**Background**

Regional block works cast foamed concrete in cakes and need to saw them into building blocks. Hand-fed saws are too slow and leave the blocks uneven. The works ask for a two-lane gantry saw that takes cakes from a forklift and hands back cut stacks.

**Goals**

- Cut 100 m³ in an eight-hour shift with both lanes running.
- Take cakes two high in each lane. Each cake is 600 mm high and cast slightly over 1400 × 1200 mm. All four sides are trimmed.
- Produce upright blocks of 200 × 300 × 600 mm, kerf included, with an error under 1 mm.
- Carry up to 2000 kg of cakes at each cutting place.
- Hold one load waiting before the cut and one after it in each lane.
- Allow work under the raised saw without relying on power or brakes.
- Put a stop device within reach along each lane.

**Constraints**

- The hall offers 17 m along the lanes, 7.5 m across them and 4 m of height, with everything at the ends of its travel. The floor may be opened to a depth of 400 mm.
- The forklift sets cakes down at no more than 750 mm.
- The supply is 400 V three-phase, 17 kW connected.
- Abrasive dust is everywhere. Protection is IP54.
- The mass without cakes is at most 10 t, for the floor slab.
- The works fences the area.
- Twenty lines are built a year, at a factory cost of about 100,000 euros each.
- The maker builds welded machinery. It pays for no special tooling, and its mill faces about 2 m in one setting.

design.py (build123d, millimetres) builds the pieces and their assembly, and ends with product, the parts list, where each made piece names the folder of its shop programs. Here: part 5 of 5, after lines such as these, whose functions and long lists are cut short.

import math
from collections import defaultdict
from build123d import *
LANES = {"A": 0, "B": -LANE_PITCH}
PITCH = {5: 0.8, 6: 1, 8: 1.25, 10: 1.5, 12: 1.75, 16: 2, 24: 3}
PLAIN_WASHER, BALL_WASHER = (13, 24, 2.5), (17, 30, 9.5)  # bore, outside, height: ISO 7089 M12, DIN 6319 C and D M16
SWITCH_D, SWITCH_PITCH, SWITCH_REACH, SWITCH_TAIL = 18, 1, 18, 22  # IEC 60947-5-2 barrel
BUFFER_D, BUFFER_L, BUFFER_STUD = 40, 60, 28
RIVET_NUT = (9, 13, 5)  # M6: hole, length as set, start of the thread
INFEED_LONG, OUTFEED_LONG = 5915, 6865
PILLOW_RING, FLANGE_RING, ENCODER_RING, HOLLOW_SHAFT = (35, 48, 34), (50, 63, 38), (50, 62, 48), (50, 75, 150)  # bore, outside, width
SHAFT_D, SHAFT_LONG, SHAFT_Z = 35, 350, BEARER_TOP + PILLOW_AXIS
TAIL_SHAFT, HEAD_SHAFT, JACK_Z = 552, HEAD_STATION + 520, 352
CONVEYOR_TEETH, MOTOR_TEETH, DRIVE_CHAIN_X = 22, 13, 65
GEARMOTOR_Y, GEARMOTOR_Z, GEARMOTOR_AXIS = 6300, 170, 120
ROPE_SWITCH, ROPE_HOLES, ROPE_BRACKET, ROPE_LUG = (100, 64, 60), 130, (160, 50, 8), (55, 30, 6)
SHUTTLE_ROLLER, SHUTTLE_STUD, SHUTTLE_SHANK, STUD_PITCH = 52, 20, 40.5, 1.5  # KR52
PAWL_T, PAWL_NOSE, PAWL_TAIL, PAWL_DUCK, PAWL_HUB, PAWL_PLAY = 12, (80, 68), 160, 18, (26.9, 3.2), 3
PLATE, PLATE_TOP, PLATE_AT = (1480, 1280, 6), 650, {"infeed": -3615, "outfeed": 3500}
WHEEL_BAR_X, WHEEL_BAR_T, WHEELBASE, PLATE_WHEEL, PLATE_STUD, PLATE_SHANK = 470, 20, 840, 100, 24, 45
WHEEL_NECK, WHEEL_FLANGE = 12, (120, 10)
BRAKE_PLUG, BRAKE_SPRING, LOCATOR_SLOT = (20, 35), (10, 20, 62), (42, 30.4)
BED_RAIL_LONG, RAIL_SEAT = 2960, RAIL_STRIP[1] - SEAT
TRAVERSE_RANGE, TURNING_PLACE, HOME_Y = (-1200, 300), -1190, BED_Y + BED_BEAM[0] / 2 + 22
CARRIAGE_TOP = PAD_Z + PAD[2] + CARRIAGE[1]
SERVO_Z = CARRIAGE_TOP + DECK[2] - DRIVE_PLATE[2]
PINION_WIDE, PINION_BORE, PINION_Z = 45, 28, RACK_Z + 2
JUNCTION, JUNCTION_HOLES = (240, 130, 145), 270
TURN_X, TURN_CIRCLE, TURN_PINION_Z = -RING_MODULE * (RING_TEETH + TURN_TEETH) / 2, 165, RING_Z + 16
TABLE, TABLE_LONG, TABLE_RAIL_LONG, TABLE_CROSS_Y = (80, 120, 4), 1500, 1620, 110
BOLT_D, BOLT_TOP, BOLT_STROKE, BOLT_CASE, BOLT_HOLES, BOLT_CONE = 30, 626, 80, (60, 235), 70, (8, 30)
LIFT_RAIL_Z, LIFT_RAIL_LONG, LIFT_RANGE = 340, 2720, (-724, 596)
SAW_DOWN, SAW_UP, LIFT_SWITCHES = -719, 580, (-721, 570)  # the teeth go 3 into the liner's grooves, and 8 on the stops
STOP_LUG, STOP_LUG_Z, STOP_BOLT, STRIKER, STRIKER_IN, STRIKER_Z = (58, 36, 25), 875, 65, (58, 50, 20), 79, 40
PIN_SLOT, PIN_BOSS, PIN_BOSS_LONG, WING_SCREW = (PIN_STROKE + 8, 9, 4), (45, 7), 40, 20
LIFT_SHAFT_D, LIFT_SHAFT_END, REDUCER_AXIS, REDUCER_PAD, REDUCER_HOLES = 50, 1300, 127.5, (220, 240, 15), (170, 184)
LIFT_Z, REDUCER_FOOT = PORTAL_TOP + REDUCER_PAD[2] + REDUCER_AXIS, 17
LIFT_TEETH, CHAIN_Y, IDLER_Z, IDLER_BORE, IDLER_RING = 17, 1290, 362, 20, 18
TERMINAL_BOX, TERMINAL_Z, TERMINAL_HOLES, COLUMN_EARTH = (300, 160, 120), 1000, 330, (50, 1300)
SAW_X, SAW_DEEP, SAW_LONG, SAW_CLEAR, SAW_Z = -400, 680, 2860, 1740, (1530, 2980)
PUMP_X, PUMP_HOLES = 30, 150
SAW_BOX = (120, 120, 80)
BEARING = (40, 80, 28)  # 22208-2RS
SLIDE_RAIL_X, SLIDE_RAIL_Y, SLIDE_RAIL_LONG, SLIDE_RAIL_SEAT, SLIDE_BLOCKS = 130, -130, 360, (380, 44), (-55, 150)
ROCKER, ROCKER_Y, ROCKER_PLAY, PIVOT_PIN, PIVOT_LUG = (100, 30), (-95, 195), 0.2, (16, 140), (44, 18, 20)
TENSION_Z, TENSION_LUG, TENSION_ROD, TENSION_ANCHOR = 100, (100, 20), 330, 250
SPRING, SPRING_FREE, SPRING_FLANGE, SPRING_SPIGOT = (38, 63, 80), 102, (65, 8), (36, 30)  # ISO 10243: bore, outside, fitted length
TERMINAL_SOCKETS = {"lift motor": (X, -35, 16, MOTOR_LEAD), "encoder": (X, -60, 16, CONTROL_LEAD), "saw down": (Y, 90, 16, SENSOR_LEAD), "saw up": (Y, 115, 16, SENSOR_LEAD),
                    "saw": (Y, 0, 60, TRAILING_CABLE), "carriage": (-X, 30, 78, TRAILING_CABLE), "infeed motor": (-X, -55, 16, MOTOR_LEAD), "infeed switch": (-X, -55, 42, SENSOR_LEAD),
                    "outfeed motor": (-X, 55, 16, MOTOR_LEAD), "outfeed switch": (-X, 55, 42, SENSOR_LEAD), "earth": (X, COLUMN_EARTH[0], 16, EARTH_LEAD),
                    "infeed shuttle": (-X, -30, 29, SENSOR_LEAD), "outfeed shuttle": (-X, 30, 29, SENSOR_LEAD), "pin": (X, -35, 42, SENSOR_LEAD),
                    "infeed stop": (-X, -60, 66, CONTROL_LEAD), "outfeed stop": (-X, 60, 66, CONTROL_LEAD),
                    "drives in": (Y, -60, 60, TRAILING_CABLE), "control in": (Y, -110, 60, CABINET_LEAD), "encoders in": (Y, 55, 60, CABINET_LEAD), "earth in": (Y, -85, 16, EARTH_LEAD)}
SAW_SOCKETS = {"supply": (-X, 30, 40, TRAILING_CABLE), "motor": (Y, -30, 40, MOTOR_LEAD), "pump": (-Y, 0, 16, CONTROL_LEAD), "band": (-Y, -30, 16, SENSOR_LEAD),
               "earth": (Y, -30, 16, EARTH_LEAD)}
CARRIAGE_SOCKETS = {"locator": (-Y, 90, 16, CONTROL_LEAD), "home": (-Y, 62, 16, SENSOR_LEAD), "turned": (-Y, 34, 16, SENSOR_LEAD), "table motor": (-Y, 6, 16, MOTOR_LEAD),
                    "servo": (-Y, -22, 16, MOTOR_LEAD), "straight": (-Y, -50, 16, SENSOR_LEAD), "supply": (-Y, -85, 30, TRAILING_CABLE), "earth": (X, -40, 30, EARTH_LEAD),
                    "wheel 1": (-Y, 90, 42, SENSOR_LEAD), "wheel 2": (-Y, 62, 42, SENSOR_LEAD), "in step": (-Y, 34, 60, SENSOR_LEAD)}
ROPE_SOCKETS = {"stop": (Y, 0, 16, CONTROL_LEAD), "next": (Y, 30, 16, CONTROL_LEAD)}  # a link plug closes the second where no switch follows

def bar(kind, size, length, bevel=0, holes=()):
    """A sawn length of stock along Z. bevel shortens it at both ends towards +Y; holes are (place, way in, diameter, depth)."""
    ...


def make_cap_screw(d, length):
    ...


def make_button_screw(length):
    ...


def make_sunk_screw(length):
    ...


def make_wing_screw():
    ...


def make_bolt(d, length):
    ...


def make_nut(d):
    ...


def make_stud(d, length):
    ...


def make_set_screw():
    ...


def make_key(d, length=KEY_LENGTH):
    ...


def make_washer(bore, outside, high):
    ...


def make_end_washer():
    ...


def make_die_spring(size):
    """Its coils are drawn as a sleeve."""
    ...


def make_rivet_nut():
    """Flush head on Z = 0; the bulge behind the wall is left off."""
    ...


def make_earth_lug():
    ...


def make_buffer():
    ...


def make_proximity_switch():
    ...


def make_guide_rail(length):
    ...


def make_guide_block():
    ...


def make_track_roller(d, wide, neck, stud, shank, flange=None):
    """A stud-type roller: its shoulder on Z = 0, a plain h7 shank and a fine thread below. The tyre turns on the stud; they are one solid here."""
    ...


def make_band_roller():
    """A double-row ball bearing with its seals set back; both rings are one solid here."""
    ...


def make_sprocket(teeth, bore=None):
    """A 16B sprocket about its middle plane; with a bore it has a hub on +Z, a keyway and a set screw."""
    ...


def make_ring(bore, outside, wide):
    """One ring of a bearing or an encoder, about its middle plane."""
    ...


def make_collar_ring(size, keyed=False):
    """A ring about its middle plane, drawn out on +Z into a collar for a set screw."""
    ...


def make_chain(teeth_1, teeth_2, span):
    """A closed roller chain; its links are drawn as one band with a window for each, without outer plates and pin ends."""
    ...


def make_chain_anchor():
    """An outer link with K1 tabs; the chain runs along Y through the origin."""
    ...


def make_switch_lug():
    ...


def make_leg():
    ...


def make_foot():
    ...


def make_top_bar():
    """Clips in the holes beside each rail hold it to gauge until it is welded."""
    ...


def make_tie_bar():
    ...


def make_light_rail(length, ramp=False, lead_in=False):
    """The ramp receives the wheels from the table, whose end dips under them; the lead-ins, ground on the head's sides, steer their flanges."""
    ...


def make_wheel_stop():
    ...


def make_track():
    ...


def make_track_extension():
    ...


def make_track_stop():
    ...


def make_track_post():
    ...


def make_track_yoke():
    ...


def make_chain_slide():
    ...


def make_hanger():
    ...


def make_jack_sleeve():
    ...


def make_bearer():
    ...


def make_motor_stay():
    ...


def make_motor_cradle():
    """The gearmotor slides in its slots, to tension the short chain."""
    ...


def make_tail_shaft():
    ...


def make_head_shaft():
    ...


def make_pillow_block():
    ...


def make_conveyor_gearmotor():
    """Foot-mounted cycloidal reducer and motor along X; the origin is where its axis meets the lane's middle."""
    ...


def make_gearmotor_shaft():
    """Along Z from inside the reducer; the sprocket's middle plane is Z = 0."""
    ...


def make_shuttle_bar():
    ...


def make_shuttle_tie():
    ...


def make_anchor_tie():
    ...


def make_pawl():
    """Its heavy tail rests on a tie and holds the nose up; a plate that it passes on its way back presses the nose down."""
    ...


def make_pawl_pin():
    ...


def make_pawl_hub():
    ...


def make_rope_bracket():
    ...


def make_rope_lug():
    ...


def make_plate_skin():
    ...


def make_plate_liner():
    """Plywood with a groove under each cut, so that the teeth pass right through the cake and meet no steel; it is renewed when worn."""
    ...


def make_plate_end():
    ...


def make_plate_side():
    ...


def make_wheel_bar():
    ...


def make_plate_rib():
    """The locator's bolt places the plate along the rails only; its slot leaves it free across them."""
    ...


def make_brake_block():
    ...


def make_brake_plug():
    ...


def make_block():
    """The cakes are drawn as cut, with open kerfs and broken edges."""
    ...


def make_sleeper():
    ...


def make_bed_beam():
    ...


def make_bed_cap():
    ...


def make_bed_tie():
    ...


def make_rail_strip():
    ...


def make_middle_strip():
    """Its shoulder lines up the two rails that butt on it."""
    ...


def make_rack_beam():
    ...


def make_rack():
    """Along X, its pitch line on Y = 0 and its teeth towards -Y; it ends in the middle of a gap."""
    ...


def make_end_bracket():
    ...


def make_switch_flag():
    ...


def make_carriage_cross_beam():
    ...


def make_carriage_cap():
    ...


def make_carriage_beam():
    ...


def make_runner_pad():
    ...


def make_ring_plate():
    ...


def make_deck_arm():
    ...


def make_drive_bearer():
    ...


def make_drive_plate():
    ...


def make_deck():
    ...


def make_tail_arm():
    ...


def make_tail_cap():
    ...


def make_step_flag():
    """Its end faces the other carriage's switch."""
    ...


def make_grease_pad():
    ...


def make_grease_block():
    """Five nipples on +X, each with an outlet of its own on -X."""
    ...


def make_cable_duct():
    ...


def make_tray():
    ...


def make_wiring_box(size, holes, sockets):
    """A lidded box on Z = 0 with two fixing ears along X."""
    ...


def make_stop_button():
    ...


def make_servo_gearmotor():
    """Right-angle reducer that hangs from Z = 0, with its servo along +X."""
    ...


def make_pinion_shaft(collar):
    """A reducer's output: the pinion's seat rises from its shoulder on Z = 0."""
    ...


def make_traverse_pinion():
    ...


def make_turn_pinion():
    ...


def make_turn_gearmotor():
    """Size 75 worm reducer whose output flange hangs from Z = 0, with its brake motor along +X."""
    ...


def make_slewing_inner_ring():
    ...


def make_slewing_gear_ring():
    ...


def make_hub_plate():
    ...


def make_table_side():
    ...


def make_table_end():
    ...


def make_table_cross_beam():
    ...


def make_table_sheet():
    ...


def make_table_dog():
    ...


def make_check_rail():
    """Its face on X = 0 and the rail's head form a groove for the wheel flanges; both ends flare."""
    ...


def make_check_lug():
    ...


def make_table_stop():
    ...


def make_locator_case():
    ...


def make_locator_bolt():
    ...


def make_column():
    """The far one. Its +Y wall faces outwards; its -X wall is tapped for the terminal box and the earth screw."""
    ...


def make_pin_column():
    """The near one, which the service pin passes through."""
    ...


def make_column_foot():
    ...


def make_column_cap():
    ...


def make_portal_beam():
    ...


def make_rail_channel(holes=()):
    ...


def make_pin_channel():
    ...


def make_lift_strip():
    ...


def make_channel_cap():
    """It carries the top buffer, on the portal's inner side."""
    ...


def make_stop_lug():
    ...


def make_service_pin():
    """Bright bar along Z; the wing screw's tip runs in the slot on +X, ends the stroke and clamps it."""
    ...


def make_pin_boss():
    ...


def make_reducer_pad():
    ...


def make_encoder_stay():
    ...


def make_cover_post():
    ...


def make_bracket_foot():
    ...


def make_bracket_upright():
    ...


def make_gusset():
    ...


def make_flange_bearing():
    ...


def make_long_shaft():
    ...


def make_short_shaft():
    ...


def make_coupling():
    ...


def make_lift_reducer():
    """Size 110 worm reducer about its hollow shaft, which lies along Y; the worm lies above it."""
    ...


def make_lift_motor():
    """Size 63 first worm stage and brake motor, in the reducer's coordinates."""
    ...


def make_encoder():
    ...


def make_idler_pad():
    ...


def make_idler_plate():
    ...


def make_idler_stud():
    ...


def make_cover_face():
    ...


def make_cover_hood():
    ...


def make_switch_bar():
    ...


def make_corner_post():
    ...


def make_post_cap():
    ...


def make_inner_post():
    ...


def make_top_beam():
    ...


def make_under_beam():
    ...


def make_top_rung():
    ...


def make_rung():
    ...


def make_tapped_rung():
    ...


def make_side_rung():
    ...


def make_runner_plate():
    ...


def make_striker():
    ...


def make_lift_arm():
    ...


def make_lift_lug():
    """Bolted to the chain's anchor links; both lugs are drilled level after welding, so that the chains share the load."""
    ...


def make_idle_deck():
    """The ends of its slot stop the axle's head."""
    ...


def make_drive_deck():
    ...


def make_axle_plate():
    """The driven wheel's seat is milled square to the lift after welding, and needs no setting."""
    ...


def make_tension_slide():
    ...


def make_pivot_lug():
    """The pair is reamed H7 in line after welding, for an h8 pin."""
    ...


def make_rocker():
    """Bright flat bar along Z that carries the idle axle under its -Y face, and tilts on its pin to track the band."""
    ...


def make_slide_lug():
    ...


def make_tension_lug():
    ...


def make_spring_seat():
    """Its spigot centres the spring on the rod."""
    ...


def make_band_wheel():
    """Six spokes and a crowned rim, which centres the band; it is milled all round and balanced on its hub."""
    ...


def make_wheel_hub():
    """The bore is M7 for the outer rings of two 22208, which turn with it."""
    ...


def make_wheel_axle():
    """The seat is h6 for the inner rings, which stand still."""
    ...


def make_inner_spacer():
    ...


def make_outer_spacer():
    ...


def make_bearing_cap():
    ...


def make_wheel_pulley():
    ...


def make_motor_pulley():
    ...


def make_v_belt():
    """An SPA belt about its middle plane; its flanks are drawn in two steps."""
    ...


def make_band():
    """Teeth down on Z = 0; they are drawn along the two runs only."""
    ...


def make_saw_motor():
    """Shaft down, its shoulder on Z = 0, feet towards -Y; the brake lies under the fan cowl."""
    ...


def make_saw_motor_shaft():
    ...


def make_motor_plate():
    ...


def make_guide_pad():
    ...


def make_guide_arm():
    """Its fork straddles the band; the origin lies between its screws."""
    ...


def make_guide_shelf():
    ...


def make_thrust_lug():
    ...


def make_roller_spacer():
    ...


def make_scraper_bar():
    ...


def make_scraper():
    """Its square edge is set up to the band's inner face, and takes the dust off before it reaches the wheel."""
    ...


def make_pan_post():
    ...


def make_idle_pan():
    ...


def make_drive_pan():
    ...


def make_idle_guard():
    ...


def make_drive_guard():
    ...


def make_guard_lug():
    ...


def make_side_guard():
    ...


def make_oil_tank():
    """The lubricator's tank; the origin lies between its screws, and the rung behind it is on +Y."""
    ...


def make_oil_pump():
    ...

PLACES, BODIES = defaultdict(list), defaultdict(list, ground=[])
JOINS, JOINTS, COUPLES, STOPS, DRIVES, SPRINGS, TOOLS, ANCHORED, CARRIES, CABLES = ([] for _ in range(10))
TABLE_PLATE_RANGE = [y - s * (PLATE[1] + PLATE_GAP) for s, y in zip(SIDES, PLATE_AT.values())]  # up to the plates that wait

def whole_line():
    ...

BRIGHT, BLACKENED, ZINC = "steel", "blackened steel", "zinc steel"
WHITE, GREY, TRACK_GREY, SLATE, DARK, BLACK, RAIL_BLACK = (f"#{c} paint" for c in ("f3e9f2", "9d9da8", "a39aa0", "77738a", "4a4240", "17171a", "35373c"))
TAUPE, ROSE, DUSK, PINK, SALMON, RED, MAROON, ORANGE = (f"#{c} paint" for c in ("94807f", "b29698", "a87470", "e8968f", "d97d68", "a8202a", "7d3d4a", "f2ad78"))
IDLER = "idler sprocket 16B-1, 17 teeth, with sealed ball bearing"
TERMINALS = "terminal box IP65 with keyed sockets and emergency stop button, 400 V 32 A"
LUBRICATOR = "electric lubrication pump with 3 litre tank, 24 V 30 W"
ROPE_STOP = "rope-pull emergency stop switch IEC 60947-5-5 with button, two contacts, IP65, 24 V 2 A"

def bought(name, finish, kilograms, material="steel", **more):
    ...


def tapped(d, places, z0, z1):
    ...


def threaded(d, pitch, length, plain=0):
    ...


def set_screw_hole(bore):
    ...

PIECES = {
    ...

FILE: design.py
    "Lift sprocket": bought("sprocket 16B-1, 17 teeth, bore 50, keywayed", BLACKENED, 2.1, threads=set_screw_hole(LIFT_SHAFT_D)),
    "Idler sprocket": bought(IDLER, BLACKENED, 1.5),
    "Idler ring": bought(IDLER, BRIGHT, 0.1),
    "Conveyor chain": bought("roller chain ISO 606 16B-1, 488 links", "#1c2a18 paint", 33.5),
    "Drive chain": bought("roller chain ISO 606 16B-1, 38 links", BLACKENED, 2.6),
    "Lift chain": bought("roller chain ISO 606 16B-1, 234 links, of a matched pair", BLACKENED, 16),
    "Chain anchor": bought("outer link with K1 attachments for roller chain ISO 606 16B-1", BLACKENED, 0.11),
    "V-belt": bought("V-belt SPA 1582", "black rubber", 0.19, material="rubber CR"),
    "Band": bought("endless band saw blade 54 x 0.7 x 6285, carbide tipped", "#6a2a78 paint", 1.75, material="spring steel"),
    "Die spring": bought("die spring ISO 10243 63 x 38 x 102, heavy load, 438 N/mm, free length 102", BRIGHT, 1, material="spring steel"),
    "Brake spring": bought("die spring ISO 10243 20 x 10 x 76, heavy load, 60 N/mm, free length 76", RED, 0.07, material="spring steel"),
    "Shuttle roller": bought("stud-type track roller KR52, 52 x 24, M20x1.5, sealed", BRIGHT, 0.46, threads=threaded(SHUTTLE_STUD, STUD_PITCH, SHUTTLE_SHANK, 17.5)),
    "Plate wheel": bought("flanged stud-type track roller 100 x 44, M24x1.5, sealed", BLACKENED, 3.4, threads=threaded(PLATE_STUD, STUD_PITCH, PLATE_SHANK, 17)),
    "Band roller": bought("sealed double-row ball bearing 3201-2RS, 12 x 32 x 15.9, 15000 rpm", BRIGHT, 0.058),
    "Rivet nut": bought("blind rivet nut M6, small head, for a hole of 9", ZINC, 0.003, threads=tapped(6, [(0, 0)], -RIVET_NUT[2], -RIVET_NUT[1])),
    "Earth lug": bought("earth ring terminal M6, 6 mm2, with toothed washer", "copper", 0.006, material="copper"),
    "Buffer": bought("rubber buffer 40 x 60 with M10 stud", "black rubber", 0.11, threads=threaded(10, PITCH[10], BUFFER_STUD)),
    "Proximity switch": bought("inductive proximity sensor M18x1, NO and NC, 24 V 10 mA, range 8 mm, M12 plug", "chrome", 0.06, threads=threaded(SWITCH_D, SWITCH_PITCH, SWITCH_REACH)),
    "Carriage box": bought("junction box IP65 with keyed sockets, 400 V 16 A", "#e8c22a paint", 2.5),
    "Saw box": bought("junction box IP65 with keyed sockets, 400 V 20 A", WHITE, 0.8),
    "Terminal box": bought(TERMINALS, GREY, 4),
    "Stop button": bought(TERMINALS, "red plastic", 0.08),
    "Rope switch": bought(ROPE_STOP, GREY, 0.6),
    "Rope switch button": bought(ROPE_STOP, "red plastic", 0.08),
    "Oil pump": bought(LUBRICATOR, DARK, 2),
    "Oil tank": bought(LUBRICATOR, "#8f76ae plastic", 3),
    "Grease block": bought("grease nipple block with five nipples DIN 71412 and fittings for 4 mm line", "#a8d4f4 paint", 0.45, material="aluminium 6061-T6"),
    "Spherical washer": bought("spherical washer with conical seat DIN 6319 C and D, for M16", BLACKENED, 0.033),
    "Wing screw": bought("wing screw DIN 316 M8x20", ZINC, 0.025, threads=threaded(8, PITCH[8], WING_SCREW)),
    "Key 8x40": bought("parallel key DIN 6885 A 8x7x40", BRIGHT, 0.017),
    "Key 10x40": bought("parallel key DIN 6885 A 10x8x40", BRIGHT, 0.024),
    "Key 14x40": bought("parallel key DIN 6885 A 14x9x40", BRIGHT, 0.038),
    "Key 14x100": bought("parallel key DIN 6885 A 14x9x100", BRIGHT, 0.096),
    "Screw M8x30": {"bought": "ISO4762 M8x30"},
    "Screw M8x50": {"bought": "ISO4762 M8x50"},
    "Screw M10x20": {"bought": "ISO4762 M10x20"},
    "Screw M10x30": {"bought": "ISO4762 M10x30"},
    "Screw M10x35": {"bought": "ISO4762 M10x35"},
    "Screw M10x40": {"bought": "ISO4762 M10x40"},
    "Screw M10x50": {"bought": "ISO4762 M10x50"},
    "Screw M10x65": {"bought": "ISO4762 M10x65"},
    "Screw M12x35": {"bought": "ISO4762 M12x35"},
    "Screw M12x45": {"bought": "ISO4762 M12x45"},
    "Screw M12x60": {"bought": "ISO4762 M12x60"},
    "Screw M16x45": {"bought": "ISO4762 M16x45"},
    "Screw M16x65": {"bought": "ISO4762 M16x65"},
    "Button screw M6x10": {"bought": "ISO7380 M6x10"},
    "Button screw M6x12": {"bought": "ISO7380 M6x12"},
    "Button screw M6x16": {"bought": "ISO7380 M6x16"},
    "Button screw M6x20": {"bought": "ISO7380 M6x20"},
    "Sunk screw M6x16": {"bought": "ISO10642 M6x16"},
    "Bolt M12x30": {"bought": "ISO4017 M12x30"},
    "Bolt M12x40": {"bought": "ISO4017 M12x40"},
    "Bolt M12x45": {"bought": "ISO4017 M12x45"},
    "Bolt M16x40": {"bought": "ISO4017 M16x40"},
    "Bolt M16x65": {"bought": "ISO4017 M16x65"},
    "Bolt M24x30": {"bought": "ISO4017 M24x30"},
    "Nut M8": {"bought": "ISO4032 M8"},
    "Nut M10": {"bought": "ISO4032 M10"},
    "Nut M12": {"bought": "ISO4032 M12"},
    "Nut M16": {"bought": "ISO4032 M16"},
    "Nut M20x1.5": {"bought": "ISO4032 M20x1.5"},
    "Nut M24x1.5": {"bought": "ISO4032 M24x1.5"},
    "Washer M12": {"bought": "ISO7089 M12"},
    "Stud M10x100": {"bought": "ROD M10x100"},
    "Stud M12x200": {"bought": "ROD M12x200"},
    "Stud M16x330": {"bought": "ROD M16x330"},
    "Pivot pin": {"bought": "ISO2338 16x140"},
    "Set screw": {"bought": "ISO4026 M8x8"},
}


def copies(name, piece):
    return [place * piece for place in PLACES[name]]


def both(**moves):
    """The same move in both lanes."""
    return {f"{joint.replace('_', ' ')} {lane}".replace(f"pawl {lane}", f"{lane} pawl"): value for joint, value in moves.items() for lane in LANES}


# The saws finish a cut while the outfeed pawls push their plates on and the shuttles go back for the next ones.
# The stacks turn inside the portals, get a pair of cross cuts and return; the bolts drop, and the plates are exchanged.
NEXT_PLATE, CUT_PLATE, DRAWN_OFF = PLATE_AT["infeed"], -PLATE_AT["outfeed"], TABLE_PLATE_RANGE[1]
SHOW = [{"move": both(lift=SAW_DOWN, band=-720, infeed=-1500, outfeed=2000, outfeed_plate=2000), "seconds": 1},
        {"move": both(lift=SAW_UP, band=-1080, infeed_pawl=PAWL_DUCK, outfeed=1800), "seconds": 0.6},
        {"move": both(traverse=TURNING_PLACE, infeed=NEXT_PLATE - 20, outfeed_pawl=PAWL_DUCK), "seconds": 0.6},
        {"move": both(table=90, outfeed=-2000), "seconds": 0.7},
        {"move": both(traverse=SAW_X), "seconds": 0.4},
        {"move": both(lift=SAW_DOWN, band=-1800), "seconds": 0.9},
        {"move": both(lift=SAW_UP, band=-2160), "seconds": 0.5},
        {"move": both(traverse=TURNING_PLACE), "seconds": 0.4},
        {"move": both(table=0), "seconds": 0.5},
        {"move": both(traverse=0), "seconds": 0.5},
        {"move": both(locator=-BOLT_STROKE, outfeed=CUT_PLATE - 20), "seconds": 0.3},
        {"move": both(infeed_pawl=0, outfeed_pawl=0, infeed=NEXT_PLATE, outfeed=CUT_PLATE), "seconds": 0.2},
        {"move": both(infeed=0, infeed_plate=-NEXT_PLATE, outfeed=CUT_PLATE + DRAWN_OFF, table_plate=DRAWN_OFF), "seconds": 1.2}]

if __name__ == "__main__":
    order = whole_line()
    assembly = Compound(children=[
        *copies("Trestle leg", make_leg()),  # Trestle leg
        *copies("Station leg", make_leg()),  # Station leg
        *copies("Trestle top bar", make_top_bar()),  # Trestle top bar
        *copies("Station top bar", make_top_bar()),  # Station top bar
        *copies("Trestle tie bar", make_tie_bar()),  # Trestle tie bar
        *copies("Station tie bar", make_tie_bar()),  # Station tie bar
        *copies("Foot", make_foot()),  # Foot
        *copies("Track", make_track()),  # Track
        *copies("Track extension", make_track_extension()),  # Track extension
        *copies("Track post", make_track_post()),  # Track post
        *copies("Track stop", make_track_stop()),  # Track stop
        *copies("Wheel stop", make_wheel_stop()),  # Wheel stop
        *copies("Track yoke", make_track_yoke()),  # Track yoke
        *copies("Chain slide", make_chain_slide()),  # Chain slide
        *copies("Hanger", make_hanger()),  # Hanger
        *copies("Jack sleeve", make_jack_sleeve()),  # Jack sleeve
        *copies("Bearer", make_bearer()),  # Bearer
        *copies("Motor stay", make_motor_stay()),  # Motor stay
        *copies("Motor cradle", make_motor_cradle()),  # Motor cradle
        *copies("Tail shaft", make_tail_shaft()),  # Tail shaft
        *copies("Head shaft", make_head_shaft()),  # Head shaft
        *copies("Shuttle bar", make_shuttle_bar()),  # Shuttle bar
        *copies("Shuttle tie", make_shuttle_tie()),  # Shuttle tie
        *copies("Anchor tie", make_anchor_tie()),  # Anchor tie
        *copies("Pawl", make_pawl()),  # Pawl
        *copies("Pawl hub", make_pawl_hub()),  # Pawl hub
        *copies("Pawl pin", make_pawl_pin()),  # Pawl pin
        *copies("Rope bracket", make_rope_bracket()),  # Rope bracket
        *copies("Rope lug", make_rope_lug()),  # Rope lug
        *copies("Plate skin", make_plate_skin()),  # Plate skin
        *copies("Plate liner", make_plate_liner()),  # Plate liner
        *copies("Plate end", make_plate_end()),  # Plate end
        *copies("Plate side", make_plate_side()),  # Plate side
        *copies("Wheel bar", make_wheel_bar()),  # Wheel bar
        *copies("Plate rib", make_plate_rib()),  # Plate rib
        *copies("Brake block", make_brake_block()),  # Brake block
        *copies("Brake plug", make_brake_plug()),  # Brake plug
        *copies("Sleeper", make_sleeper()),  # Sleeper
        *copies("Bed beam", make_bed_beam()),  # Bed beam
        *copies("Bed cap", make_bed_cap()),  # Bed cap
        *copies("Bed tie", make_bed_tie()),  # Bed tie
        *copies("Rail strip", make_rail_strip()),  # Rail strip
        *copies("Middle strip", make_middle_strip()),  # Middle strip
        *copies("Rack beam", make_rack_beam()),  # Rack beam
        *copies("Rack", make_rack()),  # Rack
        *copies("End bracket", make_end_bracket()),  # End bracket
        *copies("Switch flag", make_switch_flag()),  # Switch flag
        *copies("Carriage cross beam", make_carriage_cross_beam()),  # Carriage cross beam
        *copies("Carriage cap", make_carriage_cap()),  # Carriage cap
        *copies("Carriage beam", make_carriage_beam()),  # Carriage beam
        *copies("Runner pad", make_runner_pad()),  # Runner pad
        *copies("Ring plate", make_ring_plate()),  # Ring plate
        *copies("Deck arm", make_deck_arm()),  # Deck arm
        *copies("Drive bearer", make_drive_bearer()),  # Drive bearer
        *copies("Drive plate", make_drive_plate()),  # Drive plate
        *copies("Deck", make_deck()),  # Deck
        *copies("Tail arm", make_tail_arm()),  # Tail arm
        *copies("Tail cap", make_tail_cap()),  # Tail cap
        *copies("Step flag", make_step_flag()),  # Step flag
        *copies("Grease pad", make_grease_pad()),  # Grease pad
        *copies("Cable duct", make_cable_duct()),  # Cable duct
        *copies("Tray", make_tray()),  # Tray
        *copies("Traverse pinion", make_traverse_pinion()),  # Traverse pinion
        *copies("Turn pinion", make_turn_pinion()),  # Turn pinion
        *copies("Hub plate", make_hub_plate()),  # Hub plate
        *copies("Table side", make_table_side()),  # Table side
        *copies("Table end", make_table_end()),  # Table end
        *copies("Table cross beam", make_table_cross_beam()),  # Table cross beam
        *copies("Table sheet", make_table_sheet()),  # Table sheet
        *copies("Table dog", make_table_dog()),  # Table dog
        *copies("Check rail", make_check_rail()),  # Check rail
        *copies("Check lug", make_check_lug()),  # Check lug
        *copies("Table stop", make_table_stop()),  # Table stop
        *copies("Column", make_column()),  # Column
        *copies("Pin column", make_pin_column()),  # Pin column
        *copies("Column foot", make_column_foot()),  # Column foot
        *copies("Column cap", make_column_cap()),  # Column cap
        *copies("Portal beam", make_portal_beam()),  # Portal beam
        *copies("Low beam", make_portal_beam()),  # Low beam
        *copies("Rail channel", make_rail_channel()),  # Rail channel
        *copies("Pin channel", make_pin_channel()),  # Pin channel
        *copies("Lift strip", make_lift_strip()),  # Lift strip
        *copies("Channel cap", make_channel_cap()),  # Channel cap
        *copies("Stop lug", make_stop_lug()),  # Stop lug
        *copies("Jack lug", make_stop_lug()),  # Jack lug
        *copies("Service pin", make_service_pin()),  # Service pin
        *copies("Pin boss", make_pin_boss()),  # Pin boss
        *copies("Reducer pad", make_reducer_pad()),  # Reducer pad
        *copies("Encoder stay", make_encoder_stay()),  # Encoder stay
        *copies("Cover post", make_cover_post()),  # Cover post
        *copies("Bracket foot", make_bracket_foot()),  # Bracket foot
        *copies("Bracket upright", make_bracket_upright()),  # Bracket upright
        *copies("Gusset", make_gusset()),  # Gusset
        *copies("Long shaft", make_long_shaft()),  # Long shaft
        *copies("Short shaft", make_short_shaft()),  # Short shaft
        *copies("Coupling", make_coupling()),  # Coupling
        *copies("Idler pad", make_idler_pad()),  # Idler pad
        *copies("Idler plate", make_idler_plate()),  # Idler plate
        *copies("Idler stud", make_idler_stud()),  # Idler stud
        *copies("Cover face", make_cover_face()),  # Cover face
        *copies("Cover hood", make_cover_hood()),  # Cover hood
        *copies("Switch bar", make_switch_bar()),  # Switch bar
        *copies("Corner post", make_corner_post()),  # Corner post
        *copies("Post cap", make_post_cap()),  # Post cap
        *copies("Inner post", make_inner_post()),  # Inner post
        *copies("Top beam", make_top_beam()),  # Top beam
        *copies("Under beam", make_under_beam()),  # Under beam
        *copies("Top rung", make_top_rung()),  # Top rung
        *copies("Rung", make_rung()),  # Rung
        *copies("Tapped rung", make_tapped_rung()),  # Tapped rung
        *copies("Side rung", make_side_rung()),  # Side rung
        *copies("Runner plate", make_runner_plate()),  # Runner plate
        *copies("Striker", make_striker()),  # Striker
        *copies("Lift arm", make_lift_arm()),  # Lift arm
        *copies("Lift lug", make_lift_lug()),  # Lift lug
        *copies("Idle deck", make_idle_deck()),  # Idle deck
        *copies("Drive deck", make_drive_deck()),  # Drive deck
        *copies("Axle plate", make_axle_plate()),  # Axle plate
        *copies("Tension slide", make_tension_slide()),  # Tension slide
        *copies("Pivot lug", make_pivot_lug()),  # Pivot lug
        *copies("Rocker", make_rocker()),  # Rocker
        *copies("Slide lug", make_slide_lug()),  # Slide lug
        *copies("Tension lug", make_tension_lug()),  # Tension lug
        *copies("Spring seat", make_spring_seat()),  # Spring seat
        *copies("Band wheel", make_band_wheel()),  # Band wheel
        *copies("Wheel hub", make_wheel_hub()),  # Wheel hub
        *copies("Wheel axle", make_wheel_axle()),  # Wheel axle
        *copies("Inner spacer", make_inner_spacer()),  # Inner spacer
        *copies("Outer spacer", make_outer_spacer()),  # Outer spacer
        *copies("Bearing cap", make_bearing_cap()),  # Bearing cap
        *copies("Wheel pulley", make_wheel_pulley()),  # Wheel pulley
        *copies("Motor pulley", make_motor_pulley()),  # Motor pulley
        *copies("Motor plate", make_motor_plate()),  # Motor plate
        *copies("Guide pad", make_guide_pad()),  # Guide pad
        *copies("Guide arm", make_guide_arm()),  # Guide arm
        *copies("Guide shelf", make_guide_shelf()),  # Guide shelf
        *copies("Thrust lug", make_thrust_lug()),  # Thrust lug
        *copies("Roller spacer", make_roller_spacer()),  # Roller spacer
        *copies("Scraper bar", make_scraper_bar()),  # Scraper bar
        *copies("Scraper", make_scraper()),  # Scraper
        *copies("Pan post", make_pan_post()),  # Pan post
        *copies("Idle pan", make_idle_pan()),  # Idle pan
        *copies("Drive pan", make_drive_pan()),  # Drive pan
        *copies("Idle guard", make_idle_guard()),  # Idle guard
        *copies("Drive guard", make_drive_guard()),  # Drive guard
        *copies("Guard lug", make_guard_lug()),  # Guard lug
        *copies("Side guard", make_side_guard()),  # Side guard
        *copies("End washer", make_end_washer()),  # End washer
        *copies("Switch lug", make_switch_lug()),  # Switch lug
        *copies("Block", make_block()),  # Block
        *copies("Infeed rail", make_light_rail(INFEED_LONG)),  # Infeed rail
        *copies("Outfeed rail", make_light_rail(OUTFEED_LONG, ramp=True)),  # Outfeed rail
        *copies("Table rail", make_light_rail(TABLE_RAIL_LONG, lead_in=True)),  # Table rail
        *copies("Bed rail", make_guide_rail(BED_RAIL_LONG)),  # Bed rail
        *copies("Lift rail", make_guide_rail(LIFT_RAIL_LONG)),  # Lift rail
        *copies("Slide rail", make_guide_rail(SLIDE_RAIL_LONG)),  # Slide rail
        *copies("Guide block", make_guide_block()),  # Guide block
        *copies("Pillow block", make_pillow_block()),  # Pillow block
        *copies("Pillow insert", make_collar_ring(PILLOW_RING)),  # Pillow insert
        *copies("Flange bearing", make_flange_bearing()),  # Flange bearing
        *copies("Flange insert", make_collar_ring(FLANGE_RING)),  # Flange insert
        *copies("Bearing outer ring", make_ring(56.1, *BEARING[1:])),  # Bearing outer ring
        *copies("Bearing inner ring", make_ring(BEARING[0], 56, BEARING[2])),  # Bearing inner ring
        *copies("Conveyor gearmotor", make_conveyor_gearmotor()),  # Conveyor gearmotor
        *copies("Gearmotor shaft", make_gearmotor_shaft()),  # Gearmotor shaft
        *copies("Servo gearmotor", make_servo_gearmotor()),  # Servo gearmotor
        *copies("Servo output", make_pinion_shaft(SERVO_Z - 140 - PINION_Z - PINION_WIDE)),  # Servo output
        *copies("Turn gearmotor", make_turn_gearmotor()),  # Turn gearmotor
        *copies("Turn output", make_pinion_shaft(TURN_PINION_Z - CARRIAGE_TOP + 40)),  # Turn output
        *copies("Slewing inner ring", make_slewing_inner_ring()),  # Slewing inner ring
        *copies("Slewing gear ring", make_slewing_gear_ring()),  # Slewing gear ring
        *copies("Locator", make_locator_case()),  # Locator
        *copies("Locator bolt", make_locator_bolt()),  # Locator bolt
        *copies("Lift reducer", make_lift_reducer()),  # Lift reducer
        *copies("Lift motor", make_lift_motor()),  # Lift motor
        *copies("Hollow shaft", make_collar_ring(HOLLOW_SHAFT, keyed=True)),  # Hollow shaft
        *copies("Encoder", make_encoder()),  # Encoder
        *copies("Encoder ring", make_collar_ring(ENCODER_RING)),  # Encoder ring
        *copies("Saw motor", make_saw_motor()),  # Saw motor
        *copies("Saw motor shaft", make_saw_motor_shaft()),  # Saw motor shaft
        *copies("Conveyor sprocket", make_sprocket(CONVEYOR_TEETH, SHAFT_D)),  # Conveyor sprocket
        *copies("Motor sprocket", make_sprocket(MOTOR_TEETH, SHAFT_D)),  # Motor sprocket
        *copies("Lift sprocket", make_sprocket(LIFT_TEETH, LIFT_SHAFT_D)),  # Lift sprocket
        *copies("Idler sprocket", make_sprocket(LIFT_TEETH)),  # Idler sprocket
        *copies("Idler ring", make_ring(IDLER_BORE, 39.9, IDLER_RING)),  # Idler ring
        *copies("Conveyor chain", make_chain(CONVEYOR_TEETH, CONVEYOR_TEETH, HEAD_SHAFT - TAIL_SHAFT)),  # Conveyor chain
        *copies("Drive chain", make_chain(MOTOR_TEETH, CONVEYOR_TEETH, math.hypot(HEAD_SHAFT - GEARMOTOR_Y, SHAFT_Z - GEARMOTOR_Z))),  # Drive chain
        *copies("Lift chain", make_chain(LIFT_TEETH, LIFT_TEETH, LIFT_Z - IDLER_Z)),  # Lift chain
        *copies("Chain anchor", make_chain_anchor()),  # Chain anchor
        *copies("V-belt", make_v_belt()),  # V-belt
        *copies("Band", make_band()),  # Band
        *copies("Die spring", make_die_spring(SPRING)),  # Die spring
        *copies("Brake spring", make_die_spring(BRAKE_SPRING)),  # Brake spring
        *copies("Shuttle roller", make_track_roller(SHUTTLE_ROLLER, 24, 0.8, SHUTTLE_STUD, SHUTTLE_SHANK)),  # Shuttle roller
        *copies("Plate wheel", make_track_roller(PLATE_WHEEL, 44, WHEEL_NECK, PLATE_STUD, PLATE_SHANK, WHEEL_FLANGE)),  # Plate wheel
        *copies("Band roller", make_band_roller()),  # Band roller
        *copies("Rivet nut", make_rivet_nut()),  # Rivet nut
        *copies("Earth lug", make_earth_lug()),  # Earth lug
        *copies("Buffer", make_buffer()),  # Buffer
        *copies("Proximity switch", make_proximity_switch()),  # Proximity switch

        *copies("Carriage box", make_wiring_box(JUNCTION, JUNCTION_HOLES, CARRIAGE_SOCKETS)),  # Carriage box
        *copies("Saw box", make_wiring_box(SAW_BOX, PUMP_HOLES, SAW_SOCKETS)),  # Saw box
        *copies("Terminal box", make_wiring_box(TERMINAL_BOX, TERMINAL_HOLES, TERMINAL_SOCKETS)),  # Terminal box
        *copies("Stop button", make_stop_button()),  # Stop button
        *copies("Rope switch", make_wiring_box(ROPE_SWITCH, ROPE_HOLES, ROPE_SOCKETS)),  # Rope switch
        *copies("Rope switch button", make_stop_button()),  # Rope switch button
        *copies("Oil pump", make_oil_pump()),  # Oil pump
        *copies("Oil tank", make_oil_tank()),  # Oil tank
        *copies("Grease block", make_grease_block()),  # Grease block
        *copies("Spherical washer", make_washer(*BALL_WASHER)),  # Spherical washer
        *copies("Wing screw", make_wing_screw()),  # Wing screw
        *copies("Key 8x40", make_key(28, 40)),  # Key 8x40
        *copies("Key 10x40", make_key(35, 40)),  # Key 10x40
        *copies("Key 14x40", make_key(50, 40)),  # Key 14x40
        *copies("Key 14x100", make_key(50, 100)),  # Key 14x100
        *copies("Screw M8x30", make_cap_screw(8, 30)),  # Screw M8x30
        *copies("Screw M8x50", make_cap_screw(8, 50)),  # Screw M8x50
        *copies("Screw M10x20", make_cap_screw(10, 20)),  # Screw M10x20
        *copies("Screw M10x30", make_cap_screw(10, 30)),  # Screw M10x30
        *copies("Screw M10x35", make_cap_screw(10, 35)),  # Screw M10x35
        *copies("Screw M10x40", make_cap_screw(10, 40)),  # Screw M10x40
        *copies("Screw M10x50", make_cap_screw(10, 50)),  # Screw M10x50
        *copies("Screw M10x65", make_cap_screw(10, 65)),  # Screw M10x65
        *copies("Screw M12x35", make_cap_screw(12, 35)),  # Screw M12x35
        *copies("Screw M12x45", make_cap_screw(12, 45)),  # Screw M12x45
        *copies("Screw M12x60", make_cap_screw(12, 60)),  # Screw M12x60
        *copies("Screw M16x45", make_cap_screw(16, 45)),  # Screw M16x45
        *copies("Screw M16x65", make_cap_screw(16, 65)),  # Screw M16x65
        *copies("Button screw M6x10", make_button_screw(10)),  # Button screw M6x10
        *copies("Button screw M6x12", make_button_screw(12)),  # Button screw M6x12
        *copies("Button screw M6x16", make_button_screw(16)),  # Button screw M6x16
        *copies("Button screw M6x20", make_button_screw(20)),  # Button screw M6x20
        *copies("Sunk screw M6x16", make_sunk_screw(16)),  # Sunk screw M6x16
        *copies("Bolt M12x30", make_bolt(12, 30)),  # Bolt M12x30
        *copies("Bolt M12x40", make_bolt(12, 40)),  # Bolt M12x40
        *copies("Bolt M12x45", make_bolt(12, 45)),  # Bolt M12x45
        *copies("Bolt M16x40", make_bolt(16, 40)),  # Bolt M16x40
        *copies("Bolt M16x65", make_bolt(16, STOP_BOLT)),  # Bolt M16x65
        *copies("Bolt M24x30", make_bolt(24, 30)),  # Bolt M24x30
        *copies("Nut M8", make_nut(8)),  # Nut M8
        *copies("Nut M10", make_nut(10)),  # Nut M10
        *copies("Nut M12", make_nut(12)),  # Nut M12
        *copies("Nut M16", make_nut(16)),  # Nut M16
        *copies("Nut M20x1.5", make_nut(20)),  # Nut M20x1.5
        *copies("Nut M24x1.5", make_nut(24)),  # Nut M24x1.5
        *copies("Washer M12", make_washer(*PLAIN_WASHER)),  # Washer M12
        *copies("Stud M10x100", make_stud(10, 100)),  # Stud M10x100
        *copies("Stud M12x200", make_stud(12, 200)),  # Stud M12x200
        *copies("Stud M16x330", make_stud(16, TENSION_ROD)),  # Stud M16x330
        *copies("Pivot pin", bar("round", PIVOT_PIN[:1], PIVOT_PIN[1])),  # Pivot pin
        *copies("Set screw", make_set_screw()),  # Set screw
    ])
    product = {
        "name": "Twin-lane gantry vertical cutter with rotary tables",
        "yearly": 20,
        "pieces": PIECES, "bodies": BODIES, "joins": JOINS, "joints": JOINTS, "stops": STOPS, "couples": COUPLES,
        "springs": SPRINGS, "drives": DRIVES, "tools": TOOLS, "carries": CARRIES, "order": order,
        # The bed's sleepers are anchored too, on the floor of the trench; only the feet on the shop floor are listed, and no anchor is drawn
        "stands": False, "mounted": ANCHORED,
        # The cabinet (PLC, inverters, servo drives, safety relay) stands apart; its drive, control, encoder and earth cables plug into the four inlets of each lane's terminal box.
        # Rails: 400 V three-phase with earth from the cabinet's isolator, 20 A a lane (8.3 kW); 24 V from its supply unit, 5 A a lane.
        # A 25 A breaker guards each lane, a motor breaker each drive and a 4 A fuse each 24 V branch.
        # Band, chains and tables lie open, so the line runs inside a fence, with a stop button at each gate; the gates stay locked until the standstill monitor sees both saw motors at rest
        # Earth runs in every motor cable, and from the boxes to a screw of its own on each portal, saw frame, carriage and conveyor.
        # In each lane:
        #   saw motor 4 kW, 8.2 A       inverter 5.5 kW, resistor    4G2.5 + 2 x 1 screened, through the trailing cable and the saw box; brake contactor
        #   lift motor 1.5 kW, 3.5 A    inverter 2.2 kW, resistor    4G1.5 + 2 x 1 screened; brake by the inverter's brake contactor
        #   traverse servo 0.75 kW      servo drive, 8 A peak        hybrid 4G1.5 + brake pair + encoder pair, through the trailing cable and the carriage box
        #   table motor 0.55 kW, 1.5 A  inverter 0.75 kW             hybrid with brake and encoder pairs, through the trailing cable and the carriage box; brake contactor
        #   2 conveyor motors, 0.75 kW  an inverter of 0.75 kW each  hybrid with brake and encoder pairs, along the floor; brake contactors
        #   lift encoder                SSI input of the PLC         8 x 0.25 screened
        #   locator, 24 V 1.7 A         reversing relay output       7 x 0.75, up through the slewing ring
        #   oil pump, 24 V 1.3 A        relay output                 3 x 0.75 from the saw box; four lines to the guide blocks
        #   12 proximity switches, NO   PLC inputs                   3 x 0.34: saw up, saw down, band, service pin, home and limits, in step, table 0 and 90, plate in and out, two table wheels
        #   2 proximity switches, NC    PLC inputs                   3 x 0.34: each shuttle clear of the table
        #   stop button, rope switches (4 in lane A, 2 in lane B)  in series on two channels of the safety relay, 4 x 0.75 along the floor; any of them cuts all drives of both lanes and drops the brakes
        "cables": CABLES,
        "spec": {"grams": 8500000, "volts": 400, "watts": 16840, "ip": 54},
        "show": SHOW,
    }
